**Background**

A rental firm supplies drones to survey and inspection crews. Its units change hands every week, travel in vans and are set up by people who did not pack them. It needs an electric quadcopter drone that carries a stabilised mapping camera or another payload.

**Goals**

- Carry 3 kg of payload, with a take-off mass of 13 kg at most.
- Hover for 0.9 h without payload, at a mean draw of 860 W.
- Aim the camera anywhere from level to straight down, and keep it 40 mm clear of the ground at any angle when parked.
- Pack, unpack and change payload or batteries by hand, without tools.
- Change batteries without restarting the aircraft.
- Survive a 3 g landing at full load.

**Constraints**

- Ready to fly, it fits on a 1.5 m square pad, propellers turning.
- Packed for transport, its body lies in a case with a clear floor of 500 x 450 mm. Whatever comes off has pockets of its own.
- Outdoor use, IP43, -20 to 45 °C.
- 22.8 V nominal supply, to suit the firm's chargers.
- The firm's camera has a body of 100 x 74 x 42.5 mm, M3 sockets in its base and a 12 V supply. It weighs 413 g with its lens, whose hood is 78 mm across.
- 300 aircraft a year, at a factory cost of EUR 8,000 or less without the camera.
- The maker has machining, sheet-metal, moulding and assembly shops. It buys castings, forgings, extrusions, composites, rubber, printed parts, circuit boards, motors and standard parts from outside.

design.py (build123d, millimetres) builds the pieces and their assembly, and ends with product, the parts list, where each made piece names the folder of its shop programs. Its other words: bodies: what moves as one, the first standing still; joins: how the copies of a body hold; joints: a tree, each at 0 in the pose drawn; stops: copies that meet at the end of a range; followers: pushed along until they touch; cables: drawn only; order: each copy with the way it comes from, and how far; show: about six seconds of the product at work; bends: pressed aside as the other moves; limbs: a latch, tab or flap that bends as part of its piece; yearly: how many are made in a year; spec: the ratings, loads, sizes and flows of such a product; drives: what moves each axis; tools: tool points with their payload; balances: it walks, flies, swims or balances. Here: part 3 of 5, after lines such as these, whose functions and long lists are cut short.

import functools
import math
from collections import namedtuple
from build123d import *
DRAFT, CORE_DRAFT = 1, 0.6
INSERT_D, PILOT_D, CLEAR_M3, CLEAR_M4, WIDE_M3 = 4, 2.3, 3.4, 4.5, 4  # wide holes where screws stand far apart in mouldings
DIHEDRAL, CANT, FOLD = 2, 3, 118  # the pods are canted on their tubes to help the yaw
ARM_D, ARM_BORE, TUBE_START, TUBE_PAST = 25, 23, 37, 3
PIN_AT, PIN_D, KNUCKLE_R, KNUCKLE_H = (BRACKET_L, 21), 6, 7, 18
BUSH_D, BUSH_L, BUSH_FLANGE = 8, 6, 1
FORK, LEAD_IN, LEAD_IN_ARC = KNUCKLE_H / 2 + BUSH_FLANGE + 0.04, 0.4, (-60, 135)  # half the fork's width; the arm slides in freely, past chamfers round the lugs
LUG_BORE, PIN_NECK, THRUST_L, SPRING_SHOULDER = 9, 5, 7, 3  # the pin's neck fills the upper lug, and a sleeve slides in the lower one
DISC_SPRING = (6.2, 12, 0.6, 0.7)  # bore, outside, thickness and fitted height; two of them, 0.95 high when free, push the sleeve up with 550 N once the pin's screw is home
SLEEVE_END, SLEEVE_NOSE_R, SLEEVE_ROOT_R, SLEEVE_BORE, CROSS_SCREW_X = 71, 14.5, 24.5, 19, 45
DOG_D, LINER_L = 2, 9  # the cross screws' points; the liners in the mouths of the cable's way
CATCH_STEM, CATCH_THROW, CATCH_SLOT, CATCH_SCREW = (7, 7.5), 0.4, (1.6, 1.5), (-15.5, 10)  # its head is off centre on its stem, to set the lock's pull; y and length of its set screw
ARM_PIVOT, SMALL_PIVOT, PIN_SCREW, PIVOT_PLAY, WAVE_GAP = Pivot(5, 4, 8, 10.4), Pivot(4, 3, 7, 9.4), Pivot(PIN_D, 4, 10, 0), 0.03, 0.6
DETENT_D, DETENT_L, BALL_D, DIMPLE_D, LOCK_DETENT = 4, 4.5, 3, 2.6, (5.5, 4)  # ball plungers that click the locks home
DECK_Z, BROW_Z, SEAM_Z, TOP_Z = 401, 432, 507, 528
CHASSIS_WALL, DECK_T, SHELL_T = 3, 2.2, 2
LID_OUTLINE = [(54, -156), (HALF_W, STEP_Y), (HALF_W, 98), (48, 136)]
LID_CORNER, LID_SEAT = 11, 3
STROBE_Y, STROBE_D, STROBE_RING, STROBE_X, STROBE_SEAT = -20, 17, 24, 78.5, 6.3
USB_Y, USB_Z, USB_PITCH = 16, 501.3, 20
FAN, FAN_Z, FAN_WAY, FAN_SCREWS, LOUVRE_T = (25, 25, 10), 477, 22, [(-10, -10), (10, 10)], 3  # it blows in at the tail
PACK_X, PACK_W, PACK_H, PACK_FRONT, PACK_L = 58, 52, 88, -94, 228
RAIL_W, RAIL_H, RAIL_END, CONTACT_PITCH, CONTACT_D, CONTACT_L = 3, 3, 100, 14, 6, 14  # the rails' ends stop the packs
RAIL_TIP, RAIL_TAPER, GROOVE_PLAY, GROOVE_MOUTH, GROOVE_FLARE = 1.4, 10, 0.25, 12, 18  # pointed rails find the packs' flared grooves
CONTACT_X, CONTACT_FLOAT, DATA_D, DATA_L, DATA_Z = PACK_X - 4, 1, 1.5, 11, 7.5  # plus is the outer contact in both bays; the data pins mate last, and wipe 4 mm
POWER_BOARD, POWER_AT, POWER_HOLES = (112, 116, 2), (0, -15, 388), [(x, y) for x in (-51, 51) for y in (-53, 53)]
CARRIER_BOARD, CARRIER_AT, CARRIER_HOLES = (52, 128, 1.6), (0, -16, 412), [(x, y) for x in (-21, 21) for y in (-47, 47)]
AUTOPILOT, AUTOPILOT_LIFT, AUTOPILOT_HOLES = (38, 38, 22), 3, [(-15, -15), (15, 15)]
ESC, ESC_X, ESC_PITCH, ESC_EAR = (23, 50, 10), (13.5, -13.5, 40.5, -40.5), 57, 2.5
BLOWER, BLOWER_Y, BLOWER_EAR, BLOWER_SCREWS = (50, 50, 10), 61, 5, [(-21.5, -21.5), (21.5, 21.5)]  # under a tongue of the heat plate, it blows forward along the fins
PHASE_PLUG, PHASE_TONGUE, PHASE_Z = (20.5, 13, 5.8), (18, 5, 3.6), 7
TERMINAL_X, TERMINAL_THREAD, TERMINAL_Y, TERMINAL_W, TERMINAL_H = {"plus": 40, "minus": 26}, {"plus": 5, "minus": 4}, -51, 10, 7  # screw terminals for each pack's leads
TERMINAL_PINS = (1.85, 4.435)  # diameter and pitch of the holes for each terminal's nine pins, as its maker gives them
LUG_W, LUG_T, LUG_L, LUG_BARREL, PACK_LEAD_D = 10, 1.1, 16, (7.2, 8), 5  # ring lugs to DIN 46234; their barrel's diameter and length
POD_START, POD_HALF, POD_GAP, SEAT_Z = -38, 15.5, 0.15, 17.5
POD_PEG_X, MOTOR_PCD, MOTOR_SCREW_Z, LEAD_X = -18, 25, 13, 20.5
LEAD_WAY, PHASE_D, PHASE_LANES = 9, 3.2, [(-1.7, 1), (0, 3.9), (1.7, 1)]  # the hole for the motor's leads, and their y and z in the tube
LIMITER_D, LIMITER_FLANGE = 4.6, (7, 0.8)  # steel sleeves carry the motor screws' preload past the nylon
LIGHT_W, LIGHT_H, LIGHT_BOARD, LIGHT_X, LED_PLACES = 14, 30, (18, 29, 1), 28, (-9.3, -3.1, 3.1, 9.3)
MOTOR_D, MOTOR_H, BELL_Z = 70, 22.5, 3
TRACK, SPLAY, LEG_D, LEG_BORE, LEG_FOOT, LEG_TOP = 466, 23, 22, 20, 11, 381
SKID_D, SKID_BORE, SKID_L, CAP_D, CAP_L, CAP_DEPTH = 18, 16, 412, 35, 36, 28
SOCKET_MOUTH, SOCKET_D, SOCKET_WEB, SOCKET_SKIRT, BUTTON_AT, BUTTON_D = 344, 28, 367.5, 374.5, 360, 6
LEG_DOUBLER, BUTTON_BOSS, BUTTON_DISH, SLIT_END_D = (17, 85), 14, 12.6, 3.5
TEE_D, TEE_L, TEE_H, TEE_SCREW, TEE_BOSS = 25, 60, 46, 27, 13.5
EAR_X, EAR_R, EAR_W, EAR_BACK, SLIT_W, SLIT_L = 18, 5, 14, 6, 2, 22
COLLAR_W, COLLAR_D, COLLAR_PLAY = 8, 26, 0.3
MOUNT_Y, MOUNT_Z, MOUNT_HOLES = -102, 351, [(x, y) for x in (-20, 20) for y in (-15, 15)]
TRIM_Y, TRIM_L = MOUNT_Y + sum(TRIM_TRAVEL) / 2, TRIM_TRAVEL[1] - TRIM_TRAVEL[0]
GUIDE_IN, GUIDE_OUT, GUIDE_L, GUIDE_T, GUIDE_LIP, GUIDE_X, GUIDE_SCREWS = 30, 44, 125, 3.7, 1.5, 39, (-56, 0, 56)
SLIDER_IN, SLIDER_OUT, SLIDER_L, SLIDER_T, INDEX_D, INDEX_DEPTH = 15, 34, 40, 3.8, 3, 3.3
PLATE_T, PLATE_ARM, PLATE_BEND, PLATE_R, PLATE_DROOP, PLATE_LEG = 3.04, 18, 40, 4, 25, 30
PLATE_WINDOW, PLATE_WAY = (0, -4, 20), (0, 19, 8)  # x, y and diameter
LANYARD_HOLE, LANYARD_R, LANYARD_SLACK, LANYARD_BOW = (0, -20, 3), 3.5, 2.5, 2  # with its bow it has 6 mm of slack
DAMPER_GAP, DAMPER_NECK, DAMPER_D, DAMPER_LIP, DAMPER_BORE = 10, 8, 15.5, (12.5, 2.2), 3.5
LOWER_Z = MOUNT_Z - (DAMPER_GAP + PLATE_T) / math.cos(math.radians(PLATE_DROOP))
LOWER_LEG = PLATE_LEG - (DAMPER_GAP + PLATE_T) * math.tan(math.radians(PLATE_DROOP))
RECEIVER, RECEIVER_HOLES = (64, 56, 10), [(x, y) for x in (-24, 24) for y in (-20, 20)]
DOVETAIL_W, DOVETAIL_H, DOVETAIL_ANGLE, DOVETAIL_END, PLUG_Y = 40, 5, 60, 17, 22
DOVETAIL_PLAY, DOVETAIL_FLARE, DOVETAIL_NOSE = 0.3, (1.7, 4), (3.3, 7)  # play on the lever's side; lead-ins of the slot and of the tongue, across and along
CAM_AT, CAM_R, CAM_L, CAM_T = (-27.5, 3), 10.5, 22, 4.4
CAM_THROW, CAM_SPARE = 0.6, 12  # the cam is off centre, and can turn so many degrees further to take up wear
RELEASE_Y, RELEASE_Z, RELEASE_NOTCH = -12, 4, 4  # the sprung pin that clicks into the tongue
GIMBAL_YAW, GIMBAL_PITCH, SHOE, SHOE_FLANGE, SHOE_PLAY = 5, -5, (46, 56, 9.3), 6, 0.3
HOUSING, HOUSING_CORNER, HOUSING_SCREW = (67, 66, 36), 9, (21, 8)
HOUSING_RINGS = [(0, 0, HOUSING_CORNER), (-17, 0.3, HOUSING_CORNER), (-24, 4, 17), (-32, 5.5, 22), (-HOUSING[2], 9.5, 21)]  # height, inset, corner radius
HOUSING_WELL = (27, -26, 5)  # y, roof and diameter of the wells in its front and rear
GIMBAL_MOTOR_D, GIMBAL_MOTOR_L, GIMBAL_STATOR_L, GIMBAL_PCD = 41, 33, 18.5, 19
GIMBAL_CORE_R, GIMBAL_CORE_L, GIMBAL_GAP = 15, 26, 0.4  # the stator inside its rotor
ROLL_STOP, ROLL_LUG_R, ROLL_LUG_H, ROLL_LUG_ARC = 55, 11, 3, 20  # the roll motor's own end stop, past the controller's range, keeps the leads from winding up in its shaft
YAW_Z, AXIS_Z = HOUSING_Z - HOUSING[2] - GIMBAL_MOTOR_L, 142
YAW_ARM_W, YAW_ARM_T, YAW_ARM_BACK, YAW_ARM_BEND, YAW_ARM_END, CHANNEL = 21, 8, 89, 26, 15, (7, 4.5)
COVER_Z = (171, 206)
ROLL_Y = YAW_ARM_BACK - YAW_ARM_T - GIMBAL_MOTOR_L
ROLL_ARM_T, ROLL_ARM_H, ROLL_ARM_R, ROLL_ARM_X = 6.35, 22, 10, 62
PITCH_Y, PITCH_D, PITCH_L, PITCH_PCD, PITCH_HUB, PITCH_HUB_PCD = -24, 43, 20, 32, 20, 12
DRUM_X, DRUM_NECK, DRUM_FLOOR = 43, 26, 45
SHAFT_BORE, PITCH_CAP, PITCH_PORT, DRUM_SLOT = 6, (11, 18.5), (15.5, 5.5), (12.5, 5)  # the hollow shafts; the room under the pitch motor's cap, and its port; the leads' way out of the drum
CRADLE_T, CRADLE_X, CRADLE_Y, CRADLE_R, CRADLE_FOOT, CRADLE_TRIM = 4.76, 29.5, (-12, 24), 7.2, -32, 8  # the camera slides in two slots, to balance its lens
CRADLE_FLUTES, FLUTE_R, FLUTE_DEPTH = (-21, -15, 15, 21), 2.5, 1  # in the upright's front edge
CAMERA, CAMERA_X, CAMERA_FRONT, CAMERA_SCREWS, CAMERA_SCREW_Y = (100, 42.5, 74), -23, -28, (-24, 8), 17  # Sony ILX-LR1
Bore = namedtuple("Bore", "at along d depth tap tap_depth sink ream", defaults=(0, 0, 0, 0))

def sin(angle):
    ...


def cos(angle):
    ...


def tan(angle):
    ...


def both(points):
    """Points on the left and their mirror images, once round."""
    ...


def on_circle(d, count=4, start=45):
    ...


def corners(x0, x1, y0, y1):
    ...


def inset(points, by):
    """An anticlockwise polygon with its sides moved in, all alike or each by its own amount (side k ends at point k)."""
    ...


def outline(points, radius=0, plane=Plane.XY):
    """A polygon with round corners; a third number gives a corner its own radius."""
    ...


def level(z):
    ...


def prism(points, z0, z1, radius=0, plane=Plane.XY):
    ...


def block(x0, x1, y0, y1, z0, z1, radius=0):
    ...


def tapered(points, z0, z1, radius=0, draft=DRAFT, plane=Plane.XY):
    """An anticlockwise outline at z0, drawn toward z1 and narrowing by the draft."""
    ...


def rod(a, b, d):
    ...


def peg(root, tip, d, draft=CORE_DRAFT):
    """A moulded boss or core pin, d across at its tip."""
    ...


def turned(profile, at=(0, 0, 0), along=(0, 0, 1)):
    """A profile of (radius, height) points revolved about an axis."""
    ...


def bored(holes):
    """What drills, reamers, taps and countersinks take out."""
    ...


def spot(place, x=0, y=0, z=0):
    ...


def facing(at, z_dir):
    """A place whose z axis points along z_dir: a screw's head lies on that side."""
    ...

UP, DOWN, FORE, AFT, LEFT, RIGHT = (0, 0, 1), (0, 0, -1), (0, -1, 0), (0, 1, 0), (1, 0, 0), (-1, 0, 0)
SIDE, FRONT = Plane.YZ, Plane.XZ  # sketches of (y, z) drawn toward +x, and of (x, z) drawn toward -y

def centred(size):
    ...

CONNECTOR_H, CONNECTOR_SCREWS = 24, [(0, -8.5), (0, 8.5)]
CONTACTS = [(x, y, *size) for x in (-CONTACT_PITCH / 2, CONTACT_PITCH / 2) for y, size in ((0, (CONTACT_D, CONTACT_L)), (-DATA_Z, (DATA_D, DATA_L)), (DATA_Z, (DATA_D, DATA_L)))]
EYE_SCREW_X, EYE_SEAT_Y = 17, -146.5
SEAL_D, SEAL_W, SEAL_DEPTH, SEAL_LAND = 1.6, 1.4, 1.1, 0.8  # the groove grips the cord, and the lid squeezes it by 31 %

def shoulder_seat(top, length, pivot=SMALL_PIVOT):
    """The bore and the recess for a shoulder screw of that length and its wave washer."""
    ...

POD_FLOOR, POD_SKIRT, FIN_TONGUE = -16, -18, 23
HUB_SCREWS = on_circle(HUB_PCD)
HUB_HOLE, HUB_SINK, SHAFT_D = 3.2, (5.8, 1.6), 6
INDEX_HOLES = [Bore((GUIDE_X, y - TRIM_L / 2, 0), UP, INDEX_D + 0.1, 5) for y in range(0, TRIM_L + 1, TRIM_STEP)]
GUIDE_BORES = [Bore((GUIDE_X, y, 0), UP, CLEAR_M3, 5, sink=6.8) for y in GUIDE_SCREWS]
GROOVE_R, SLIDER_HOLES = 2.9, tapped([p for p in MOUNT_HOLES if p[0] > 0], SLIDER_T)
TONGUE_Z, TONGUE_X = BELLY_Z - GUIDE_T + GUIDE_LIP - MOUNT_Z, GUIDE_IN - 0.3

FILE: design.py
GUIDE_GROOVE = corners(GUIDE_IN - 9, SLIDER_OUT + 0.15, -(TRIM_L + SLIDER_L) / 2, (TRIM_L + SLIDER_L) / 2)


def make_payload_rail():
    """The left one, its underside at z = 0. The belly closes the groove, whose ends stop the slider."""
    with BuildPart() as rail:
        extrude(outline(corners(GUIDE_IN, GUIDE_OUT, -GUIDE_L / 2, GUIDE_L / 2), 2), GUIDE_T, dir=UP)
        add(prism(GUIDE_GROOVE, GUIDE_LIP, GUIDE_T, GROOVE_R), mode=Mode.SUBTRACT)
        add(bored(INDEX_HOLES + GUIDE_BORES), mode=Mode.SUBTRACT)
    return rail.part


def make_rail_slider():
    with BuildPart() as slider:
        extrude(outline(corners(SLIDER_IN, SLIDER_OUT, -SLIDER_L / 2, SLIDER_L / 2), 3), SLIDER_T, dir=UP)
        add(block(TONGUE_X, SLIDER_OUT + 1, -SLIDER_L, SLIDER_L, 0, TONGUE_Z), mode=Mode.SUBTRACT)
        add(bored(SLIDER_HOLES), mode=Mode.SUBTRACT)
    return slider.part


def plate_middle():
    """The flat middle of a damper plate, out to where its four arms bend."""
    points = []
    for turn in (45, 135, 225, 315):
        for along, across, radius in ((PLATE_BEND - 12, -PLATE_ARM / 2, 0), (PLATE_BEND, -PLATE_ARM / 2, 0), (PLATE_BEND, PLATE_ARM / 2, 0), (PLATE_BEND - 12, PLATE_ARM / 2, 0)):
            points.append((along * cos(turn) - across * sin(turn), along * sin(turn) + across * cos(turn), radius))
    return points


def arm_ends(leg):
    """The upper face of each arm at its damper."""
    return [Rot(0, 0, turn) * Pos(PLATE_BEND, 0, -PLATE_T - PLATE_R) * Rot(0, PLATE_DROOP, 0) * Pos(leg, 0, PLATE_T + PLATE_R) for turn in (45, 135, 225, 315)]


def plate_cuts(screws):
    return [*((x, y, CLEAR_M3) for x, y in screws), PLATE_WINDOW, PLATE_WAY, LANYARD_HOLE]


def damper_plate(leg, screws):
    """Its upper face lies at z = 0."""
    with BuildPart() as plate:
        extrude(outline(plate_middle()), PLATE_T, dir=DOWN)
        for turn, end in zip((45, 135, 225, 315), arm_ends(leg)):
            root = outline(corners(-PLATE_ARM / 2, PLATE_ARM / 2, -PLATE_T, 0), plane=SIDE.offset(PLATE_BEND))
            add(Rot(0, 0, turn) * Solid.revolve(root, PLATE_DROOP, Axis((PLATE_BEND, 0, -PLATE_T - PLATE_R), AFT)))
            tip = PLATE_ARM / 2
            add(end * prism([(-leg, -tip), (tip, -tip, tip), (tip, tip, tip), (-leg, tip)], -PLATE_T, 0))
            add(end * rod((0, 0, 0), (0, 0, -PLATE_T), DAMPER_NECK), mode=Mode.SUBTRACT)
        add([rod((x, y, 0), (x, y, -PLATE_T), d) for x, y, d in plate_cuts(screws)], mode=Mode.SUBTRACT)
    return plate.part


INDEX_THREAD, INDEX_TAB = Bore((GUIDE_X, 0, 0), DOWN, 5.2, 7, 6, 5), [(24, -6.5), (GUIDE_X + 6.5, -6.5, 6.4), (GUIDE_X + 6.5, 6.5, 6.4), (24, 6.5)]


def make_upper_damper_plate():
    with BuildPart() as plate:
        add(damper_plate(PLATE_LEG, MOUNT_HOLES))
        extrude(outline(INDEX_TAB), PLATE_T, dir=DOWN)
        add(bored([INDEX_THREAD]), mode=Mode.SUBTRACT)
    return plate.part


PIVOT_NOTCH = 10  # round the head of the lever's pivot


def make_lower_damper_plate():
    with BuildPart() as plate:
        add(damper_plate(LOWER_LEG, RECEIVER_HOLES))
        add(rod((*CAM_AT, 0), (*CAM_AT, -PLATE_T), PIVOT_NOTCH), mode=Mode.SUBTRACT)
    return plate.part


def dovetail(plans, top, height):
    """Narrow side down, between two outlines."""
    return Solid.make_loft([outline(plan, plane=level(z)).outer_wire() for plan, z in zip(plans, (top, top - height))], ruled=True)


def slot_plans():
    """The receiver's slot at its roof and at its mouth. It flares toward the front, and runs on beyond both ends."""
    knee, (across, along) = DOVETAIL_FLARE[1] - RECEIVER[1] / 2, DOVETAIL_FLARE
    flank = [(DOVETAIL_W / 2 + 5 * across, knee - 5 * along), (DOVETAIL_W / 2, knee), (DOVETAIL_W / 2, RECEIVER[1] - 10)]
    roof = [(x - DOVETAIL_PLAY * (x < 0), y) for x, y in both(flank)]
    return roof, inset(roof, DOVETAIL_H / tan(DOVETAIL_ANGLE))


SOCKET_SCREWS = [(-9, PLUG_Y), (9, PLUG_Y)]
RECEIVER_WINDOW, WINDOW_R, LEVER_ROOM = corners(-15, 15, -22, 12), 5, corners(-RECEIVER[0], -10, CAM_AT[1] - CAM_R - 0.5, CAM_AT[1] + CAM_R)
SOCKET_WAY, SOCKET_SINK = (0, PLUG_Y - 2, 7), (5, 2.8)  # x, y and diameter of the cable's way; the socket screws' counterbores
RELEASE_X = DOVETAIL_W / 2 + 0.3
RELEASE_REACH, RELEASE_THREAD = RECEIVER[0] / 2 - RELEASE_X, Bore((RECEIVER[0] / 2, RELEASE_Y, RELEASE_Z), RIGHT, 5.2, 15, 6, 13)


def make_dovetail_receiver():
    """Its underside lies at z = 0."""
    height = RECEIVER[2]
    with BuildPart() as receiver:
        extrude(outline(centred(RECEIVER), 4), height, dir=UP)
        add([dovetail(slot_plans(), DOVETAIL_H, DOVETAIL_H), *bored([RELEASE_THREAD])], mode=Mode.SUBTRACT)
        add([prism(LEVER_ROOM, 0, DOVETAIL_H), prism(RECEIVER_WINDOW, 0, height, WINDOW_R)], mode=Mode.SUBTRACT)
        add([rod((x, y, 0), (x, y, height), 3) for x, y in RECEIVER_HOLES], mode=Mode.SUBTRACT)
        add([Pos(*CAM_AT, DOVETAIL_H) * seat for seat in shoulder_seat(height, height - DOVETAIL_H)], mode=Mode.SUBTRACT)
        add(rod((*SOCKET_WAY[:2], 0), (*SOCKET_WAY[:2], height), SOCKET_WAY[2]), mode=Mode.SUBTRACT)
        for x, y in SOCKET_SCREWS:
            add([rod((x, y, 0), (x, y, height), 2.9), rod((x, y, height - SOCKET_SINK[1]), (x, y, height), SOCKET_SINK[0])], mode=Mode.SUBTRACT)
    return receiver.part


CAM_HANDLE, CAM_PAD, CAM_PAD_H = -RECEIVER[0] / 2 - CAM_AT[0] - 1, 9, 10
CAM_CONE, CAM_RUN_OUT = -CAM_AT[0] - DOVETAIL_W / 2, 20  # the cone's radius at the slot's roof, and the angle at which it ends
CAM_FOOT, CAM_OPEN = CAM_CONE + CAM_T / tan(DOVETAIL_ANGLE), 90 - CAM_SPARE


def cam_handle(start):
    return Rot(0, 0, CAM_SPARE) * outline([(-CAM_R, start, 1.5), (CAM_HANDLE, start, 1.5), (CAM_HANDLE, CAM_L, 1.5), (-CAM_R, CAM_L, 1.5)])


def cam_outline():
    """Seen from below."""
    with BuildSketch() as plan:
        with Locations((0, CAM_THROW)):
            Circle(CAM_FOOT - 0.15)
        add(cam_handle(-1))
        fillet(plan.vertices().sort_by_distance(spot(Rot(0, 0, CAM_SPARE), CAM_HANDLE, CAM_R - 1.5))[0], 1.3)
    return plan.sketch


def cam_flank(r):
    """The cone's outline where its radius is r, run out along both tangents."""
    knee = Vector(r * tan(45 + CAM_RUN_OUT / 2), CAM_THROW - r)
    far = knee + Vector(-sin(CAM_RUN_OUT), cos(CAM_RUN_OUT)) * 50
    return [(-40, knee.Y), (knee.X, knee.Y, r), (far.X, far.Y), (-40, far.Y)]


def make_payload_lever():
    """Its cone has the dovetail's slope and rises at 4 degrees: it wedges the tongue against the slot's far flank and its roof."""
    with BuildPart() as lever:
        extrude(cam_outline(), CAM_T, dir=UP)
        add(tapered(cam_flank(CAM_FOOT), CAM_T, 0, draft=90 - DOVETAIL_ANGLE), mode=Mode.INTERSECT)
        extrude(cam_handle(CAM_L - CAM_PAD), CAM_PAD_H, dir=UP)
        add(rod((0, 0, 0), (0, 0, CAM_T), 3), mode=Mode.SUBTRACT)
    return lever.part


# ---------------------------------------------------------------- gimbal

SHOE_TOP, SHOE_BEVEL = SHOE_FLANGE + SHOE[2], 4.5
SHOE_LUGS = [(x * HOUSING_SCREW[0], y) for x in (-1, 1) for y in (-1, 1)]
SHOE_LUG_Y, SHOE_LUG = HOUSING[1] / 2 - SHELL_T - 0.3, (6, 6, 12)
SHOE_HOLES = [Bore((x, y * SHOE_LUG_Y, -HOUSING_SCREW[1]), (0, -y, 0), 2.05, 8, 2.5, 7) for x, y in SHOE_LUGS]
PLUG = (24, 8)
SHOE_POCKET, SHOE_WAY = (41, 48, SHOE_TOP - 2), (0, DOVETAIL_END - PLUG[1] / 2, 5)
SHOE_POCKET_R, TONGUE_H = 6, DOVETAIL_H + SHOE_PLAY
PLUG_BED = corners(-PLUG[0] / 2, PLUG[0] / 2, DOVETAIL_END - PLUG[1], DOVETAIL_END + 9)
TONGUE_NOTCH, NOTCH_FLOOR = corners(RELEASE_X - INDEX_DEPTH - 2, DOVETAIL_W, RELEASE_Y - RELEASE_NOTCH / 2, RELEASE_Y + RELEASE_NOTCH / 2), SHOE_TOP + RELEASE_Z - INDEX_D / 2


def tongue_plans():
    """The shoe's tongue at its top and at its root. Its tapered nose finds the slot, and pushes the release pin back."""
    top = both([(DOVETAIL_W / 2, -SHOE[1] / 2), (DOVETAIL_W / 2, DOVETAIL_END - DOVETAIL_NOSE[1]), (DOVETAIL_W / 2 - DOVETAIL_NOSE[0], DOVETAIL_END)])
    return top, inset(top, [sloped * TONGUE_H / tan(DOVETAIL_ANGLE) for sloped in (0, 1, 1, 0, 1, 1)])


def make_payload_shoe():
    """The gimbal's lid, with the dovetail on top. The lid's underside lies at z = 0."""
    with BuildPart() as shoe:
        extrude(outline(centred(HOUSING), HOUSING_CORNER), SHOE_FLANGE, dir=UP)
        chamfer(shoe.edges().group_by(Axis.Z)[-1], SHOE_BEVEL)
        extrude(outline(centred(SHOE), 3), SHOE_TOP, dir=UP)
        add(dovetail(tongue_plans(), SHOE_TOP + TONGUE_H, TONGUE_H))
        # The release pin's notch and the plug's bed
        add([prism(TONGUE_NOTCH, NOTCH_FLOOR, SHOE_TOP + 9, RELEASE_NOTCH / 2 - 0.1), prism(PLUG_BED, SHOE_TOP, SHOE_TOP + 9, 3.5)], mode=Mode.SUBTRACT)
        # Lugs for the housing's screws; hollowed from below
        for x, y in SHOE_LUGS:
            add(block(x - SHOE_LUG[0] / 2, x + SHOE_LUG[0] / 2, y * SHOE_LUG_Y, y * (SHOE_LUG_Y - SHOE_LUG[1]), -SHOE_LUG[2], 0, 1))
        add([prism(centred(SHOE_POCKET), 0, SHOE_POCKET[2], SHOE_POCKET_R), rod((*SHOE_WAY[:2], 0), (*SHOE_WAY[:2], SHOE_TOP), SHOE_WAY[2])], mode=Mode.SUBTRACT)
        add(bored(SHOE_HOLES), mode=Mode.SUBTRACT)
    return shoe.part


HOUSING_HOLES = [Bore((x, y * HOUSING[1] / 2, -HOUSING_SCREW[1]), (0, -y, 0), 2.9, 3) for x, y in SHOE_LUGS]
CONTROLLER, CONTROLLER_PITCH, CONTROLLER_Z, HOUSING_FLOOR = (30, 34, 9), 38, -23, 4


def housing_skin(wall=0):
    rings = [outline(inset(centred(HOUSING), by + wall * (1 if z > -HOUSING[2] else 0.5)), r - wall, level(max(z, (wall and HOUSING_FLOOR) - HOUSING[2]))) for z, by, r in HOUSING_RINGS]
    return Solid.make_loft([ring.outer_wire() for ring in rings], ruled=True)


def housing_wells():
    y, roof, d = HOUSING_WELL
    return [tapered(corners(-d / 2, d / 2, *sorted((side * (y - d / 2), side * 40))), -HOUSING[2] - 1, roof, d / 2 - 0.3, CORE_DRAFT) for side in (1, -1)]


def housing_room(wall):
    """The wells stand into it."""
    y, roof, d = HOUSING_WELL
    with BuildPart() as room:
        add(housing_skin(wall))
        for side in (1, -1):
            add(tapered(corners(-d / 2 - wall, d / 2 + wall, *sorted((side * (y - d / 2 - wall - 0.2), side * 40))), -HOUSING[2], roof + wall, d / 2, CORE_DRAFT), mode=Mode.SUBTRACT)
    return room.part


def gimbal_housing_moulding():
    """Its rim lies at z = 0."""
    floor = -HOUSING[2]
    with BuildPart() as housing:
        add(housing_skin())
        add([housing_room(SHELL_T), *housing_wells()], mode=Mode.SUBTRACT)
        for x in (-CONTROLLER_PITCH / 2, CONTROLLER_PITCH / 2):
            add(peg((x, 0, floor + 1), (x, 0, CONTROLLER_Z), 6))
            add(rod((x, 0, CONTROLLER_Z), (x, 0, floor + HOUSING_FLOOR + 0.5), PILOT_D), mode=Mode.SUBTRACT)
        add([rod((x, y, floor), (x, y, floor + HOUSING_FLOOR + 1), d) for x, y, d in [(0, 0, 9), *((*p, 2.9) for p in on_circle(GIMBAL_PCD))]], mode=Mode.SUBTRACT)
    return housing.part


def make_gimbal_housing():
    with BuildPart() as housing:
        add(gimbal_housing_moulding())
        add(bored(HOUSING_HOLES), mode=Mode.SUBTRACT)
    return housing.part


YAW_INNER = YAW_ARM_BACK - YAW_ARM_T
YAW_ARM_PROFILE = [(-YAW_ARM_END, YAW_Z), (-YAW_ARM_END, YAW_Z - YAW_ARM_T, 2), (YAW_INNER, YAW_Z - YAW_ARM_T, YAW_ARM_BEND - YAW_ARM_T), (YAW_INNER, AXIS_Z - YAW_ARM_END),
                   (YAW_ARM_BACK, AXIS_Z - YAW_ARM_END, 2), (YAW_ARM_BACK, YAW_Z, YAW_ARM_BEND)]
CHANNEL_CUTTER, YAW_WAY = 25, 8
COVER_SCREWS = [(x, z) for x in (-7.2, 7.2) for z in COVER_Z]
YAW_ARM_HOLES = [*(Bore((x, y, YAW_Z), DOWN, 2.9, 9) for x, y in on_circle(GIMBAL_PCD)), Bore((0, 0, YAW_Z), DOWN, YAW_WAY, 9),
                 *(Bore((x, YAW_ARM_BACK, AXIS_Z + z), FORE, 2.9, 9) for x, z in on_circle(GIMBAL_PCD)),
                 *(Bore((x, YAW_ARM_BACK, z), FORE, 1.6, 11, 2, 9.5) for x, z in COVER_SCREWS)]


def channel_path():
    """The line of the disc cutter's centre, as (y, z): start, the bend's centre and radius, end."""
    away = CHANNEL_CUTTER / 2 - CHANNEL[1]
    bend = (YAW_ARM_BACK - YAW_ARM_BEND, YAW_Z - YAW_ARM_BEND)
    return (3, YAW_Z - YAW_ARM_T - away), bend, YAW_ARM_BEND - YAW_ARM_T - away, (YAW_INNER - away, AXIS_Z + 3)


def make_yaw_arm():
    start, bend, radius, end = channel_path()
    r = CHANNEL_CUTTER / 2
    with BuildPart() as arm:
        extrude(outline(YAW_ARM_PROFILE, plane=SIDE), YAW_ARM_W / 2, both=True)
        # Cable channel
        channel = [(start[0] - r, start[1] + r, r), (start[0] - r, end[1] - r), (end[0] + r, end[1] - r, r), (end[0] + r, start[1] + r, radius + r)]
        extrude(outline(channel, plane=SIDE), CHANNEL[0] / 2, both=True, mode=Mode.SUBTRACT)
        add(bored(YAW_ARM_HOLES), mode=Mode.SUBTRACT)
    return arm.part


COVER_T = 0.76
COVER_OUTLINE = corners(-YAW_ARM_W / 2 + 0.3, YAW_ARM_W / 2 - 0.3, COVER_Z[0] - 3.5, COVER_Z[1] + 3.5)


def make_yaw_arm_cover():
    with BuildPart() as cover:
        extrude(outline(COVER_OUTLINE, 2), COVER_T, dir=UP)
        add([rod((x, y, 0), (x, y, COVER_T), 2.3) for x, y in COVER_SCREWS], mode=Mode.SUBTRACT)
    return cover.part


def bent(first, second, t, r, width, plane):
    """A strip bent square in a plane: its outer corner at the origin, legs along -x and -y."""
    return prism([(-first, 0), (-first, -t), (-t, -t, r), (-t, -second), (0, -second), (0, 0, r + t)], -width / 2, width / 2, plane=plane)


ROLL_ARM_END, ROLL_NECK, ROLL_WAY, PITCH_WAY = 13, 30, 8, PITCH_HUB + 2
ROLL_ARM_HOLES = [*(Bore((x, ROLL_Y - ROLL_ARM_T, z), AFT, 2.9, 8) for x, z in on_circle(GIMBAL_PCD)),
                  *(Bore((ROLL_ARM_X - ROLL_ARM_T, PITCH_Y + y, z), LEFT, 2.9, 8, sink=5.7) for y, z in on_circle(PITCH_PCD))]


def pitch_eye():
    """The round end of the roll arm, about the pitch axis."""
    r = PITCH_D / 2
    with BuildSketch() as eye:
        Circle(r)
        add(outline([(r * sin(25), -r * cos(25)), (ROLL_NECK, -ROLL_ARM_H / 2), (ROLL_NECK, ROLL_ARM_H / 2), (r * sin(25), r * cos(25))]))
    return eye.sketch


def make_roll_arm():
    """About the gimbal's yaw axis, at the height of the roll axis."""
    with BuildPart() as arm:
        add(bent(ROLL_ARM_X + ROLL_ARM_END, ROLL_Y - PITCH_Y - ROLL_NECK, ROLL_ARM_T, ROLL_ARM_R, ROLL_ARM_H, Plane((ROLL_ARM_X, ROLL_Y, 0))))
        with BuildSketch(Plane((ROLL_ARM_X, PITCH_Y, 0), x_dir=AFT, z_dir=LEFT)):
            add(pitch_eye())
            Circle(PITCH_WAY / 2, mode=Mode.SUBTRACT)
        extrude(amount=-ROLL_ARM_T)
        add(rod((0, ROLL_Y, 0), (0, ROLL_Y - ROLL_ARM_T, 0), ROLL_WAY), mode=Mode.SUBTRACT)
        add(bored(ROLL_ARM_HOLES), mode=Mode.SUBTRACT)
    return arm.part


DRUM_START, DRUM_END = CRADLE_X + CRADLE_T, ROLL_ARM_X - ROLL_ARM_T - 0.6
DRUM_PROFILE = [(0, DRUM_START), (DRUM_NECK / 2, DRUM_START), (DRUM_NECK / 2, DRUM_X), (PITCH_D / 2 - 0.6, DRUM_X), (PITCH_D / 2, DRUM_X + 0.6), (PITCH_D / 2, DRUM_END),
                (PITCH_D / 2 - 1.5, DRUM_END), (PITCH_D / 2 - 1.5, DRUM_FLOOR), (0, DRUM_FLOOR)]
PITCH_SCREWS = on_circle(PITCH_HUB_PCD, 3, 30)
DRUM_HOLES = [Bore((x, y, DRUM_START), UP, 3.2, 12) for x, y in PITCH_SCREWS]


def drum_slot():
    """From the motor's hollow shaft out through the rear of the neck, and through the floor under the IMU."""
    with BuildSketch() as slot:
        with Locations((0, DRUM_SLOT[0] / 2)):
            SlotCenterToCenter(*DRUM_SLOT, rotation=90)
    return slot.sketch


def make_pitch_drum():
    """Its z runs along the pitch axis, from the gimbal's middle."""
    with BuildPart() as drum:
        revolve(outline(DRUM_PROFILE, plane=Plane.XZ), Axis.Z)
        extrude(drum_slot(), DRUM_FLOOR, dir=UP, mode=Mode.SUBTRACT)
        add(bored(DRUM_HOLES), mode=Mode.SUBTRACT)
    return drum.part


CRADLE_Z, CRADLE_TOP, CRADLE_CORNER, FLUTE_Y = -CAMERA[2] / 2 - CRADLE_T, 30, 6, CRADLE_Y[0] + FLUTE_DEPTH - FLUTE_R
CRADLE_HOLES = [Bore((CRADLE_X, y, -x), LEFT, CLEAR_M3, 6, sink=6.8) for x, y in PITCH_SCREWS]
CRADLE_SLOTS = [(x, CAMERA_FRONT - PITCH_Y + CAMERA_SCREW_Y) for x in CAMERA_SCREWS]


def cradle_slots():
    with BuildSketch() as slots:
        with Locations(*CRADLE_SLOTS):
            SlotCenterToCenter(CRADLE_TRIM, CLEAR_M3, rotation=90)
    return slots.sketch


def make_camera_cradle():
    """About the pitch axis, on which camera and lens balance."""
    with BuildPart() as cradle:
        add(bent(DRUM_START - CRADLE_FOOT, CRADLE_TOP - CRADLE_Z, CRADLE_T, CRADLE_R, CRADLE_Y[1] - CRADLE_Y[0], Plane((DRUM_START, sum(CRADLE_Y) / 2, CRADLE_Z), x_dir=LEFT, z_dir=AFT)))
        fillet(cradle.edges().filter_by(Axis.X).group_by(Axis.Z)[-1] + cradle.edges().filter_by(Axis.Z).group_by(Axis.X)[0], CRADLE_CORNER)
        extrude(Pos(0, 0, CRADLE_Z) * cradle_slots(), CRADLE_T, dir=UP, mode=Mode.SUBTRACT)
        add([rod((CRADLE_X, FLUTE_Y, z), (DRUM_START, FLUTE_Y, z), 2 * FLUTE_R) for z in CRADLE_FLUTES], mode=Mode.SUBTRACT)
        add(bored(CRADLE_HOLES), mode=Mode.SUBTRACT)
    return cradle.part


# ---------------------------------------------------------------- bare circuit boards

def bare_board(size, holes, radius=2):
    with BuildPart() as board:
        extrude(outline(centred(size), radius), size[2], dir=UP)
        for x, y in holes:
            with Locations((x, y, size[2])):
                Hole(3.2 / 2)
    return board.part


def make_power_board():
    d, pitch = TERMINAL_PINS
    with BuildPart() as board:
        add(bare_board(POWER_BOARD, POWER_HOLES))
        with Locations(*((side * x, TERMINAL_Y, POWER_BOARD[2]) for x in TERMINAL_X.values() for side in (1, -1))):
            with GridLocations(pitch, pitch, 3, 3):
                Hole(d / 2)
    return board.part


def make_carrier_board():
    return bare_board(CARRIER_BOARD, CARRIER_HOLES + AUTOPILOT_HOLES)


def make_light_board():
    return bare_board(LIGHT_BOARD, [])


# ---------------------------------------------------------------- standard parts

HEADS = {"ISO4762": {2.5: (4.5, 2.5), 3: (5.5, 3), 4: (7, 4)}, "ISO7380": {2.5: (4.7, 1.4), 3: (5.7, 1.65), 4: (7.6, 2.2), 5: (9.5, 2.75)},
         "ISO10642": {2.5: (5.6, 1.55), 3: (6.7, 1.86)}, "ISO7045": {2: (4, 1.6)}, "TAPPING": {2.9: (5.5, 2.4)}}


def screw(standard, d, length):
    across, high = HEADS[standard][d]
    r, top = across / 2, 0 if standard == "ISO10642" else high
    head = {"ISO4762": [(d / 2, 0), (r, 0), (r, high - 0.3), (r - 0.3, high)], "ISO10642": [(d / 2, -high), (r, 0)]}.get(standard, [(d / 2, 0), (r, 0), (r, 0.25), (0.85 * r, 0.55 * high), (0.5 * r, high)])
    with BuildPart() as part:
        add(turned([(0, -length), (d / 2 - 0.3, -length), (d / 2, 0.3 - length), *head, (0, top)]))
        with BuildSketch(level(top)):
            RegularPolygon(0.38 * d, 6)
        extrude(amount=-0.6 * high, mode=Mode.SUBTRACT)
    return part.part


def ring(bore, d, z0, z1):
    return turned(corners(bore / 2, d / 2, z0, z1))


def cord(path, d):
    return Solid.sweep(Face(Wire.make_circle(d / 2, Plane(path @ 0, z_dir=path % 0))), path)


def make_lock_nut():  # ISO 10511 M3
    with BuildPart() as nut:
        with BuildSketch():
            RegularPolygon(5.5 / 2, 6, major_radius=False)
        extrude(amount=2.4)
        add(ring(3, 5.2, 2.4, 4))
        Cylinder(1.5, 9, mode=Mode.SUBTRACT)
    return nut.part


def nut(d, flats, height):
    with BuildPart() as part:
        with BuildSketch():
            RegularPolygon(flats / 2, 6, major_radius=False)
            Circle(d / 2, mode=Mode.SUBTRACT)
        extrude(amount=height)
    return part.part


def keyed(profile, top, key, depth):
    """A turned screw with a hexagon socket in its top."""
    with BuildPart() as part:
        add(turned(profile))
        with BuildSketch(level(top)):
            RegularPolygon(key / 2, 6, major_radius=False)
        extrude(amount=-depth, mode=Mode.SUBTRACT)
    return part.part


def shoulder_screw(length, thread, pivot=SMALL_PIVOT, high=3):  # after ISO 7379
    r, core, head = pivot.d / 2 - 0.01, pivot.thread / 2, pivot.head / 2
    return keyed([(0, -length - thread), (core, -length - thread), (core, -length), (r, -length), (r, 0), (head, 0), (head, high - 0.4), (head - 0.4, high), (0, high)], high, 2.5, 2)

def make_cross_screw():  # ISO 4028 M3 x 4: its point clocks the tube, and its shoulder seats on it
    return keyed([(0, -4), (DOG_D / 2, -4), (DOG_D / 2, -3), (1.5, -3), (1.5, 0), (0, 0)], 0, 1.5, 1.5)


def make_catch_screw():  # ISO 4026 M3
    return keyed([(0, -CATCH_SCREW[1]), (1.15, -CATCH_SCREW[1]), (1.5, 0.35 - CATCH_SCREW[1]), (1.5, 0), (0, 0)], 0, 1.5, 2)


BALL_Z = DIMPLE_D / 2 - BALL_D / 2 * math.sqrt(2)  # the centre of a ball that rests in its dimple, from the plunger's face


def make_detent_body():  # its face lies at z = 0
    return turned([(0, -DETENT_L), (DETENT_D / 2 - 0.3, -DETENT_L), (DETENT_D / 2, 0.3 - DETENT_L), (DETENT_D / 2, 0), (BALL_D / 2 + 0.02, 0), (BALL_D / 2 + 0.02, 0.4 - DETENT_L), (0, 0.4 - DETENT_L)])


def make_detent_ball():
    with BuildPart() as ball:
        with Locations((0, 0, BALL_Z)):
            Sphere(BALL_D / 2)
    return ball.part


def make_motor_limiter():  # its flange's upper face lies at z = 0, and its knurl bites into the pod
    (flange, t), r, high = LIMITER_FLANGE, (LIMITER_D + 0.08) / 2, SEAT_Z - MOTOR_SCREW_Z
    return turned([(1.6, -t), (flange / 2, -t), (flange / 2, 0), (r, 0), (r, high - 0.3), (r - 0.3, high), (1.6, high)])


def make_hinge_spring():  # drawn as squeezed
    bore, outside, t, high = DISC_SPRING
    return turned([(bore / 2, high - t), (outside / 2 - 0.4, 0), (outside / 2, 0), (outside / 2, t), (bore / 2 + 0.4, high), (bore / 2, high)])


def make_thrust_sleeve():
    bore, r = PIN_D / 2 + 0.005, LUG_BORE / 2 - 0.015
    return turned([(bore, 0), (r, 0), (r, THRUST_L - 0.2), (r - 0.2, THRUST_L), (bore + 0.2, THRUST_L), (bore, THRUST_L - 0.2)])


def make_hinge_liner():  # its round mouth lies at z = 0
    r = SLEEVE_BORE / 2 + 0.03
    return turned([(r - 2.2, 0, 2), (r - 2.2, -LINER_L, 1), (r, -LINER_L), (r, 0)])


def make_hinge_bush():  # the flange's underside lies at z = 0
    return turned([(PIN_D / 2 + 0.02, BUSH_FLANGE - BUSH_L), (BUSH_D / 2 + 0.02, BUSH_FLANGE - BUSH_L), (BUSH_D / 2 + 0.02, 0), (6, 0), (6, BUSH_FLANGE), (PIN_D / 2 + 0.02, BUSH_FLANGE)])


def grommet(d, length, flanges=1):  # rubber, 3 % over its hole, whose mouth lies at z = 0
    r, bore = 0.515 * d, d / 2 - 1.1
    upper = [(r + 1, 0), (r + 1, 1), (bore, 1)] if flanges else [(bore, 0)]
    lower = [(bore, -length - 1), (r + 1, -length - 1), (r + 1, -length)] if flanges > 1 else [(bore, -length)]
    return turned([*lower, (r, -length), (r, 0), *upper])


PHASE_RISERS = [(2 - z, y) for y, z in PHASE_LANES]  # where the leads rise, from the middle of their hole


def make_pod_grommet():  # squeezed by an eighth, it seals a front pod's roof round the three leads; its top lies at z = 0
    r, roof = LEAD_WAY / 2 + 0.25, SEAT_Z + POD_FLOOR
    with BuildPart() as seal:
        add(turned([(0, 0), (r, 0), (r, -roof), (r + 1, -roof), (r + 1, -roof - 1), (0, -roof - 1)]))
        add([rod((x, y, 0), (x, y, -roof - 1), PHASE_D) for x, y in PHASE_RISERS], mode=Mode.SUBTRACT)
    return seal.part


def arm_tube(length, hand):
    """Carbon fibre, cut and drilled in a jig by its supplier; the same ends as in the arm's frame. The angle between the cross hole and the peg's hole sets the pod's cant."""
    with BuildPart() as tube:
        add(turned(corners(ARM_BORE / 2, ARM_D / 2, TUBE_START, length + TUBE_PAST), along=LEFT))
        add([Rot(hand * CANT, 0, 0) * rod((CROSS_SCREW_X, 0, -20), (CROSS_SCREW_X, 0, 20), DOG_D + 0.05), rod((length + POD_PEG_X, 0, 0), (length + POD_PEG_X, 0, -20), 4)], mode=Mode.SUBTRACT)
    return tube.part


def make_leg_tube():
    """Extra plies thicken its wall where the socket bears on it."""
    bore, start = LEG_DOUBLER[0] / 2, LEG_TOP - LEG_DOUBLER[1]
    with BuildPart() as tube:
        add(turned([(LEG_BORE / 2, LEG_FOOT), (LEG_D / 2, LEG_FOOT), (LEG_D / 2, LEG_TOP), (bore, LEG_TOP), (bore, start + 15), (LEG_BORE / 2, start)]))
        add([rod((0, -20, z), (0, 20, z), d) for z, d in ((TEE_SCREW, 3.2), (BUTTON_AT, BUTTON_D + 0.2))], mode=Mode.SUBTRACT)
    return tube.part


def make_leg_pin():
    """A double snap button on a V spring, inside the leg's tube."""
    inner = LEG_DOUBLER[0] / 2 - 0.6
    with BuildPart() as clip:
        add(prism(both([(1.5, -34), (inner, -5), (inner, 4), (inner - 0.5, 4), (inner - 0.5, -5), (1.1, -33.5)]), -3, 3, plane=SIDE))
        for side in (FORE, AFT):
            add(turned([(0, inner - 0.2), (BUTTON_D / 2, inner - 0.2), (BUTTON_D / 2, 15, 2.6), (0, 15)], along=side))
    return clip.part


def make_thumb_lever():
    with BuildPart() as lever:
        add(turned([(0, -EAR_W), (2, -EAR_W), (2, 0), (4.3, 0), (4.5, 16, 0.8), (2.2, 16), (2.2, 15), (0, 15)]))
        add(prism([(3, 6), (12, 9, 5), (21, 9, 2), (21, 19.5, 2), (12, 19, 6), (3, 14)], -1.3, 1.3, plane=FRONT))
    return lever.part


def make_skid_collar():  # one-piece clamp collar with its screw
    with BuildPart() as collar:
        add(ring(SKID_D, COLLAR_D, 0, COLLAR_W))
        add([block(-0.5, 0.5, -20, -5, 0, COLLAR_W), rod((-3.5, -11.2, COLLAR_W / 2), (-12, -11.2, COLLAR_W / 2), 5)], mode=Mode.SUBTRACT)
        add(facing((-3.5, -11.2, COLLAR_W / 2), RIGHT) * screw("ISO4762", 2.5, 8))
    return collar.part


def index_body(reach):
    """An indexing plunger whose thread, reach long, ends at z = 0."""
    with BuildPart() as body:
        add([ring(INDEX_D + 0.05, 6, -reach - 7, 0), Pos(0, 0, -reach - 3) * nut(6, 8, 3)])
    return body.part


def index_pin(reach):
    r, knob = INDEX_D / 2, -reach - 7
    return turned([(0, INDEX_DEPTH), (r - 0.4, INDEX_DEPTH), (r, INDEX_DEPTH - 0.4), (r, knob), (3.5, knob), (3.5, knob - 2), (5, knob - 3.5), (5, knob - 6, 1), (0, knob - 6)])


def make_damper():
    """Buttoned into both plates; the upper plate's top lies at z = 0."""
    neck, low, bore = DAMPER_NECK / 2, -PLATE_T - DAMPER_GAP, DAMPER_BORE / 2
    half = [(bore, DAMPER_LIP[1]), (DAMPER_LIP[0] / 2, DAMPER_LIP[1], 0.8), (DAMPER_LIP[0] / 2, 0), (neck, 0), (neck, -PLATE_T), (6, -PLATE_T), (6, -PLATE_T - 1), (DAMPER_D / 2, -PLATE_T - 2.4, 2)]
    return turned([*half, *((p[0], low - PLATE_T - p[1], *p[2:]) for p in reversed(half)), (bore, low + 1), (4.5, low + 3.5), (4.5, -PLATE_T - 3.5), (bore, -PLATE_T - 1)])


def make_safety_lanyard():
    """A loop of wire rope through both damper plates, with its ferrule; it catches the payload if the dampers tear. It hangs on the upper plate, at z = 0."""
    front, rear, top = LANYARD_HOLE[1], LANYARD_HOLE[1] + 2 * LANYARD_R, LANYARD_R - 1.65
    low = LOWER_Z - MOUNT_Z - PLATE_T - top - LANYARD_SLACK
    loop = outline([(front, low), (rear + LANYARD_BOW, low), (rear + LANYARD_BOW, top), (front, top)], LANYARD_R, SIDE).outer_wire()
    with BuildPart() as lanyard:
        add([cord(loop, 1), rod((0, rear + LANYARD_BOW, -PLATE_T - 3), (0, rear + LANYARD_BOW, -PLATE_T - 8), 2.8)])
    return lanyard.part


def lid_seal(end):
    """Sponge cord in the lid's groove, from one strobe round the nose (-1) or the tail (1) to the other; drawn before it is squeezed."""
    groove = outline(inset(both(LID_OUTLINE), SEAL_LAND + SEAL_W / 2), LID_CORNER - SEAL_LAND - SEAL_W / 2, level(SEAM_Z + SEAL_DEPTH - SEAL_D / 2)).outer_wire()
    run = groove & block(-99, 99, STROBE_Y + end * STROBE_D / 2, end * 200, SEAM_Z - 9, SEAM_Z + 9)
    return cord(Wire(run.edges()), SEAL_D)


# ---------------------------------------------------------------- motors

BEARING_Z, BEARING_W, STACK_Z, STACK_D = (2, 10), 5, (7, 15), 60
SHOULDER_BORE, SPACER_L, RING_SEAT_D = 11, BEARING_Z[1] - BEARING_Z[0] - BEARING_W, 8  # the stator's shoulder parts the outer rings, and a spacer as long the inner ones
SHAFT_PLAY, SHAFT_END, SHAFT_TAP = 0.006, BEARING_Z[0] + 0.3, 7.5  # the shaft, g5, slides into both rings and ends short of the lower one's face
SHAFT_SCREW_L, SHAFT_SCREW_HEAD = 6, 1.3


def make_motor_stator():
    seat = 6.496  # for two 686 bearings
    with BuildPart() as stator:
        add(turned([(seat, 0), (22, 0), (22, 2.5), (16, 2.5), (16, STACK_Z[0]), (18, STACK_Z[0]), (18, STACK_Z[1]), (seat, STACK_Z[1]),
                    (seat, BEARING_Z[1]), (SHOULDER_BORE / 2, BEARING_Z[1]), (SHOULDER_BORE / 2, BEARING_Z[0] + BEARING_W), (seat, BEARING_Z[0] + BEARING_W)]))
        with BuildSketch(level(STACK_Z[0])):
            with PolarLocations(23, 24):
                Rectangle(11, 4.2)
            with PolarLocations(STACK_D / 2 - 0.9, 24):
                Rectangle(1.4, 6.2)
        extrude(amount=STACK_Z[1] - STACK_Z[0])
        add([rod((x, y, 0), (x, y, 6.5), 3) for x, y in on_circle(MOTOR_PCD)], mode=Mode.SUBTRACT)
        add(block(LEAD_X - 4.6, 30, -5, 5, 0, STACK_Z[0] - 0.5), mode=Mode.SUBTRACT)  # the notch by which its leads come down
    return stator.part


def make_motor_rotor():
    r, top, shaft, collar = MOTOR_D / 2, MOTOR_H, (SHAFT_D - SHAFT_PLAY) / 2, BEARING_Z[1] + BEARING_W
    with BuildPart() as rotor:
        add(turned([(0, SHAFT_END), (shaft - LEAD_IN, SHAFT_END), (shaft, SHAFT_END + LEAD_IN), (shaft, collar), (RING_SEAT_D / 2, collar), (RING_SEAT_D / 2, 15.6),
                    (12.7, 15.6), (12.7, top - 2.5), (r - 2.5, top - 4), (r - 2.5, BELL_Z), (r - 0.6, BELL_Z), (r - 0.6, BELL_Z + 1.5), (r, BELL_Z + 1.5),
                    (r, top - 6), (r - 0.6, top - 6), (r - 0.6, top - 3.5), (r - 3, top - 1.2), (12.7, top), (2.98, top), (2.98, top + 4), (0, top + 4)]))
        # Magnets, and the cooling windows between the spokes
        with BuildSketch(level(STACK_Z[0] - 0.5)):
            with PolarLocations(STACK_D / 2 + 1.6, 28):
                Rectangle(2.2, 5.4)
        extrude(amount=STACK_Z[1] - STACK_Z[0] + 1)
        for turn in range(0, 360, 60):
            add(Rot(0, 0, turn) * prism([(15.5, -5), (26.5, -11.5), (29.5, 0, 20), (26.5, 11.5), (15.5, 5)], top - 5, top + 1, 2), mode=Mode.SUBTRACT)
        add([rod((0, 0, SHAFT_END), (0, 0, SHAFT_END + SHAFT_TAP), 3), *(rod((x, y, top), (x, y, top - 6.2), 3) for x, y in HUB_SCREWS)], mode=Mode.SUBTRACT)
    return rotor.part


def make_motor_spacer():  # its collar centres it in the stator's shoulder until the shaft is in
    bore, seat, collar = SHAFT_D / 2 + 0.03, RING_SEAT_D / 2, SHOULDER_BORE / 2 - 0.3
    end = [(bore, 0.3), (bore + 0.3, 0), (seat, 0), (seat, 0.5), (collar, 1)]
    return turned([*end, *((r, SPACER_L - z) for r, z in reversed(end))])


def make_shaft_screw():  # it clamps both inner rings and their spacer against the rotor's collar, and carries the propeller's pull
    head = RING_SEAT_D / 2
    return keyed([(0, -SHAFT_SCREW_L), (1.2, -SHAFT_SCREW_L), (1.5, 0.3 - SHAFT_SCREW_L), (1.5, 0), (head, 0), (head, SHAFT_SCREW_HEAD - 0.3), (head - 0.3, SHAFT_SCREW_HEAD), (0, SHAFT_SCREW_HEAD)], SHAFT_SCREW_HEAD, 2, 1.1)


def make_gimbal_stator():
    """Its mounting face lies at z = 0."""
    r = GIMBAL_MOTOR_D / 2
    with BuildPart() as stator:
        add(turned([(SHAFT_BORE / 2, 0, 2), (r, 0, 0.6), (r, GIMBAL_STATOR_L, 0.4), (GIMBAL_CORE_R, GIMBAL_STATOR_L), (GIMBAL_CORE_R, GIMBAL_CORE_L), (5.02, GIMBAL_CORE_L), (5.02, 4), (SHAFT_BORE / 2, 4)]))
        add([rod((x, y, 0), (x, y, 7), 2.5) for x, y in on_circle(GIMBAL_PCD)], mode=Mode.SUBTRACT)
    return stator.part


KNOB_Z = 23


def make_gimbal_rotor():
    r, start, skirt, roof = GIMBAL_MOTOR_D / 2, GIMBAL_STATOR_L + 0.3, GIMBAL_CORE_R + GIMBAL_GAP, GIMBAL_CORE_L + GIMBAL_GAP
    with BuildPart() as rotor:
        add(turned([(SHAFT_BORE / 2, 4), (5, 4), (5, roof), (skirt, roof), (skirt, start), (r, start, 0.4), (r, GIMBAL_MOTOR_L, 1), (SHAFT_BORE / 2, GIMBAL_MOTOR_L)]))
        add([rod((x, y, GIMBAL_MOTOR_L), (x, y, GIMBAL_MOTOR_L - 6.5), 2.5) for x, y in on_circle(GIMBAL_PCD)], mode=Mode.SUBTRACT)
    return rotor.part


def make_yaw_rotor():
    """The same, with the thumb screw of the transport lock."""
    # The screw comes with the bought motor; it is drawn backed off for flight, as one with the rotor, without its thread and its travel
    r = GIMBAL_MOTOR_D / 2
    with BuildPart() as rotor:
        add([make_gimbal_rotor(), rod((r - 2, 0, KNOB_Z), (r + 5, 0, KNOB_Z), 6), block(r + 3.5, r + 10, -2, 2, KNOB_Z - 7, KNOB_Z + 6, 1.5)])
    return rotor.part


def roll_stop(arc, play=0):
    """The lug of the roll motor's end stop, or with play its track."""
    section = corners(ROLL_LUG_R - play, GIMBAL_CORE_R + GIMBAL_GAP, GIMBAL_CORE_L + GIMBAL_GAP - ROLL_LUG_H - play, GIMBAL_CORE_L + GIMBAL_GAP)
    return Solid.revolve(outline(section, plane=Plane.XZ), arc, Axis.Z).rotate(Axis.Z, -arc / 2)


def make_roll_stator():
    with BuildPart() as stator:
        add(make_gimbal_stator())
        add(roll_stop(2 * ROLL_STOP + ROLL_LUG_ARC, GIMBAL_GAP), mode=Mode.SUBTRACT)
    return stator.part


def make_roll_rotor():
    with BuildPart() as rotor:
        add([make_gimbal_rotor(), roll_stop(ROLL_LUG_ARC)])
    return rotor.part


def make_pitch_stator():
    """The leads come in by a port in the rear of its cap."""
    r = PITCH_D / 2
    with BuildPart() as stator:
        add(turned([(PITCH_HUB / 2 + 0.02, 0), (r, 0), (r, PITCH_L - 1.2), (r - 1.2, PITCH_L), (0, PITCH_L), (0, PITCH_CAP[1]), (PITCH_HUB / 2 + 0.02, PITCH_CAP[1])]))
        add([rod((0, 0, PITCH_PORT[0]), (0, r + 1, PITCH_PORT[0]), PITCH_PORT[1]), *(rod((x, y, 0), (x, y, 6), 2.5) for x, y in on_circle(PITCH_PCD))], mode=Mode.SUBTRACT)
    return stator.part


def make_pitch_rotor():
    face = DRUM_FLOOR - ROLL_ARM_X
    with BuildPart() as rotor:
        add(turned([(SHAFT_BORE / 2, face), (PITCH_HUB / 2, face), (PITCH_HUB / 2, PITCH_CAP[0]), (SHAFT_BORE / 2, PITCH_CAP[0], 2)]))
        add([rod((x, y, face), (x, y, face + 11), 3) for x, y in PITCH_SCREWS], mode=Mode.SUBTRACT)
    return rotor.part


# ---------------------------------------------------------------- batteries, cameras and modules

def make_battery():
    """About its own middle line, with the flank toward +x."""
    x, z, tail = PACK_W / 2, PACK_H / 2, PACK_FRONT + PACK_L
    with BuildPart() as pack:
        add(block(-x, x, PACK_FRONT, tail, -z, z))
        fillet(pack.edges().filter_by(Axis.X), 4)
        fillet(pack.faces().filter_by(Axis.X).edges(), 2.5)
        # Label panel, charge gauge and the seam between the case's halves
        add([prism(corners(PACK_FRONT + 25, tail - 4, 6 - z, z - 6), x - 0.7, x, 3, SIDE), prism(corners(PACK_FRONT + 6, PACK_FRONT + 17, -30, 30), x - 0.7, x, 2, SIDE)], mode=Mode.SUBTRACT)
        add([rod((x - 1.2, PACK_FRONT + 11.5, h), (x, PACK_FRONT + 11.5, h), 3 if h else 5) for h in range(-24, 25, 8)], mode=Mode.SUBTRACT)
        add(block(-x - 1, x + 1, PACK_FRONT - 1, tail + 1, -0.3, 0.3).cut(block(0.5 - x, x - 0.5, PACK_FRONT + 0.5, tail - 0.5, -1, 1, 2)), mode=Mode.SUBTRACT)
        # Rail grooves with flared mouths; sockets with coned mouths
        half = RAIL_W / 2 + GROOVE_PLAY
        groove = both([(GROOVE_MOUTH / 2, PACK_FRONT - 0.5), (half, PACK_FRONT + GROOVE_FLARE), (half, RAIL_END)])
        add([prism(groove, side * (z - RAIL_H - GROOVE_PLAY), side * (z + 1)) for side in (1, -1)], mode=Mode.SUBTRACT)
        for across, up, d, length in CONTACTS:
            r = d / 2 + 0.1
            add(turned([(0, 0), (r + CONTACT_FLOAT, 0), (r, 1.5), (r, length - 3), (0, length - 3)], (across + CONTACT_X - PACK_X, PACK_FRONT, up), AFT), mode=Mode.SUBTRACT)
    return pack.part


def make_battery_connector():  # its contacts float in the shell, so that the rails carry the pack
    with BuildPart() as connector:
        add(block(-11, 11, -CONNECTOR_H / 2, CONNECTOR_H / 2, 0, 11, 2))
        add([turned([(0, 0), (d / 2, 0), (d / 2, length, d / 4), (0, length)], (x, y, 0), DOWN) for x, y, d, length in CONTACTS])
        add([rod((x, y, 0), (x, y, 8), 3) for x, y in CONNECTOR_SCREWS], mode=Mode.SUBTRACT)
    return connector.part


def terminal(pole):  # its solder pins are left out
    with BuildPart() as cube:
        extrude(outline(centred((TERMINAL_W, TERMINAL_W))), TERMINAL_H, dir=UP)
        add(rod((0, 0, 0), (0, 0, TERMINAL_H), TERMINAL_THREAD[pole]), mode=Mode.SUBTRACT)
    return cube.part


def ring_lug(pole):  # its palm lies on z = 0, and its lead leaves toward -y
    d, length = LUG_BARREL
    with BuildPart() as lug:
        add(prism([(1.5, length - LUG_L - 2), (LUG_W / 2, -3.5), (LUG_W / 2, LUG_W / 2, 4.9), (-LUG_W / 2, LUG_W / 2, 4.9), (-LUG_W / 2, -3.5), (-1.5, length - LUG_L - 2)], 0, LUG_T))
        add(rod((0, length - LUG_L, d / 2 + 0.05), (0, -LUG_L, d / 2 + 0.05), d))
        add([rod((0, 0, 0), (0, 0, LUG_T), TERMINAL_THREAD[pole] + 0.3), rod((0, length - LUG_L, d / 2 + 0.05), (0, -LUG_L, d / 2 + 0.05), PACK_LEAD_D)], mode=Mode.SUBTRACT)
    return lug.part


def make_fan():  # its inlet lies at z = 0
    with BuildPart() as fan:
        add(prism(centred(FAN), -FAN[2], 0, 2))
        add([ring(11, FAN_WAY + 1, -FAN[2], 0), *(rod((x, y, 0), (x, y, -FAN[2]), 2.5) for x, y in FAN_SCREWS)], mode=Mode.SUBTRACT)
        add([Rot(0, 0, turn) * block(5, FAN_WAY / 2 + 1, -0.6, 0.6, -FAN[2], 1.5 - FAN[2]) for turn in (0, 120, 240)])
    return fan.part


def make_blower():  # its back lies at z = 0; it draws from below, and blows toward -y
    half, under = BLOWER[0] / 2, -BLOWER[2]
    with BuildPart() as blower:
        add(prism(centred(BLOWER), under, 0, 3))
        add([ring(20, 45, under + 1, -1), ring(20, 34, under, -1), block(7 - half, half - 1.5, -half, -11, under + 1, -1)], mode=Mode.SUBTRACT)
        add([Rot(0, 0, turn) * prism([(9.5, -0.4), (20, 3.6), (20, 4.4), (9.5, 0.4)], under + 1.5, -1.5) for turn in range(0, 360, 24)])
        for x, y in BLOWER_SCREWS:
            add([rod((x, y, 0), (x, y, under), 2.9), rod((x, y, -BLOWER_EAR), (x, y, under), 5.2)], mode=Mode.SUBTRACT)
    return blower.part


def make_fan_louvre():  # its slats shed the rain toward +y, which is down
    with BuildPart() as louvre:
        add(prism(centred(FAN), 0, LOUVRE_T, 2))
        add([prism([(y - 1.9, 0), (y + 1.9, 0), (y + 1.9 + LOUVRE_T, LOUVRE_T), (y - 1.9 + LOUVRE_T, LOUVRE_T)], -7.2, 7.2, plane=SIDE) for y in range(-9, 7, 5)], mode=Mode.SUBTRACT)
        add([rod((x, y, 0), (x, y, LOUVRE_T), 2.9) for x, y in FAN_SCREWS], mode=Mode.SUBTRACT)
    return louvre.part


def make_power_button():
    with BuildPart() as button:
        add([rod((0, 0, -14), (0, 0, -SHELL_T), 9.5), rod((0, 0, -SHELL_T), (0, 0, 3), 7), rod((0, 0, 3), (0, 0, 8), 4), block(-3, 3, -0.3, 0.3, -19, -14)])
    return button.part


def make_usb_socket():  # USB Type-C receptacle, 8.34 x 2.56; the seat lies at z = 0
    with BuildPart() as socket:
        add([prism(centred((27, 7)), -6, 0, 3), prism(centred((11.6, 6.6)), -13, 3, 2.8)])
        add([prism(centred((8.34, 2.56)), -3.2, 3, 1.27), *(rod((x, 0, 0), (x, 0, -6), 2.5) for x in (-USB_PITCH / 2, USB_PITCH / 2))], mode=Mode.SUBTRACT)
        add(block(-3.3, 3.3, -0.35, 0.35, -3.3, 1.5))
    return socket.part


def make_nose_camera():
    """Its flange lies on z = 0 and it looks toward -z; only the lens shows."""
    with BuildPart() as camera:
        add([prism(centred((2 * EYE_SCREW_X + 8, 22)), 0, 2, 3), block(-10, 10, -10, 10, 2, 14, 2), turned([(0, 0), (7, 0), (7, -15), (5.5, -15), (4, -14), (0, -14.8)])])
        add([rod((x, 0, 0), (x, 0, 2), 3.1) for x in (-EYE_SCREW_X, EYE_SCREW_X)], mode=Mode.SUBTRACT)
    return camera.part


def module(size, holes=(), depth=6):
    """A boxed module on z = 0, with M2.5 threads in its underside."""
    with BuildPart() as case:
        extrude(outline(centred(size), 3), size[2], dir=UP)
        chamfer(case.edges().group_by(Axis.Z)[-1], 0.8)
        if holes:
            add([rod((x, y, 0), (x, y, depth), 2.5) for x, y in holes], mode=Mode.SUBTRACT)
    return case.part


def eared(size, pitch, ear, hole):
    """A module with two screw ears along y."""
    with BuildPart() as case:
        add([module(size), prism(centred((8, pitch + 7)), 0, ear, 3.5)])
        add([rod((0, y, 0), (0, y, ear), hole) for y in (-pitch / 2, pitch / 2)], mode=Mode.SUBTRACT)
    return case.part


def phase_tongue(tight=0):
    """Keyed by one bevelled corner; it enters toward +y."""
    x, z = (PHASE_TONGUE[0] + tight) / 2, (PHASE_TONGUE[2] + tight) / 2
    return prism([(-x, -z), (x, -z), (x, z - 1.5), (x - 1.5, z), (-x, z)], -PHASE_TONGUE[1], 0, plane=FRONT)


PHASE_AT = Pos(0, -ESC[1] / 2, PHASE_Z)
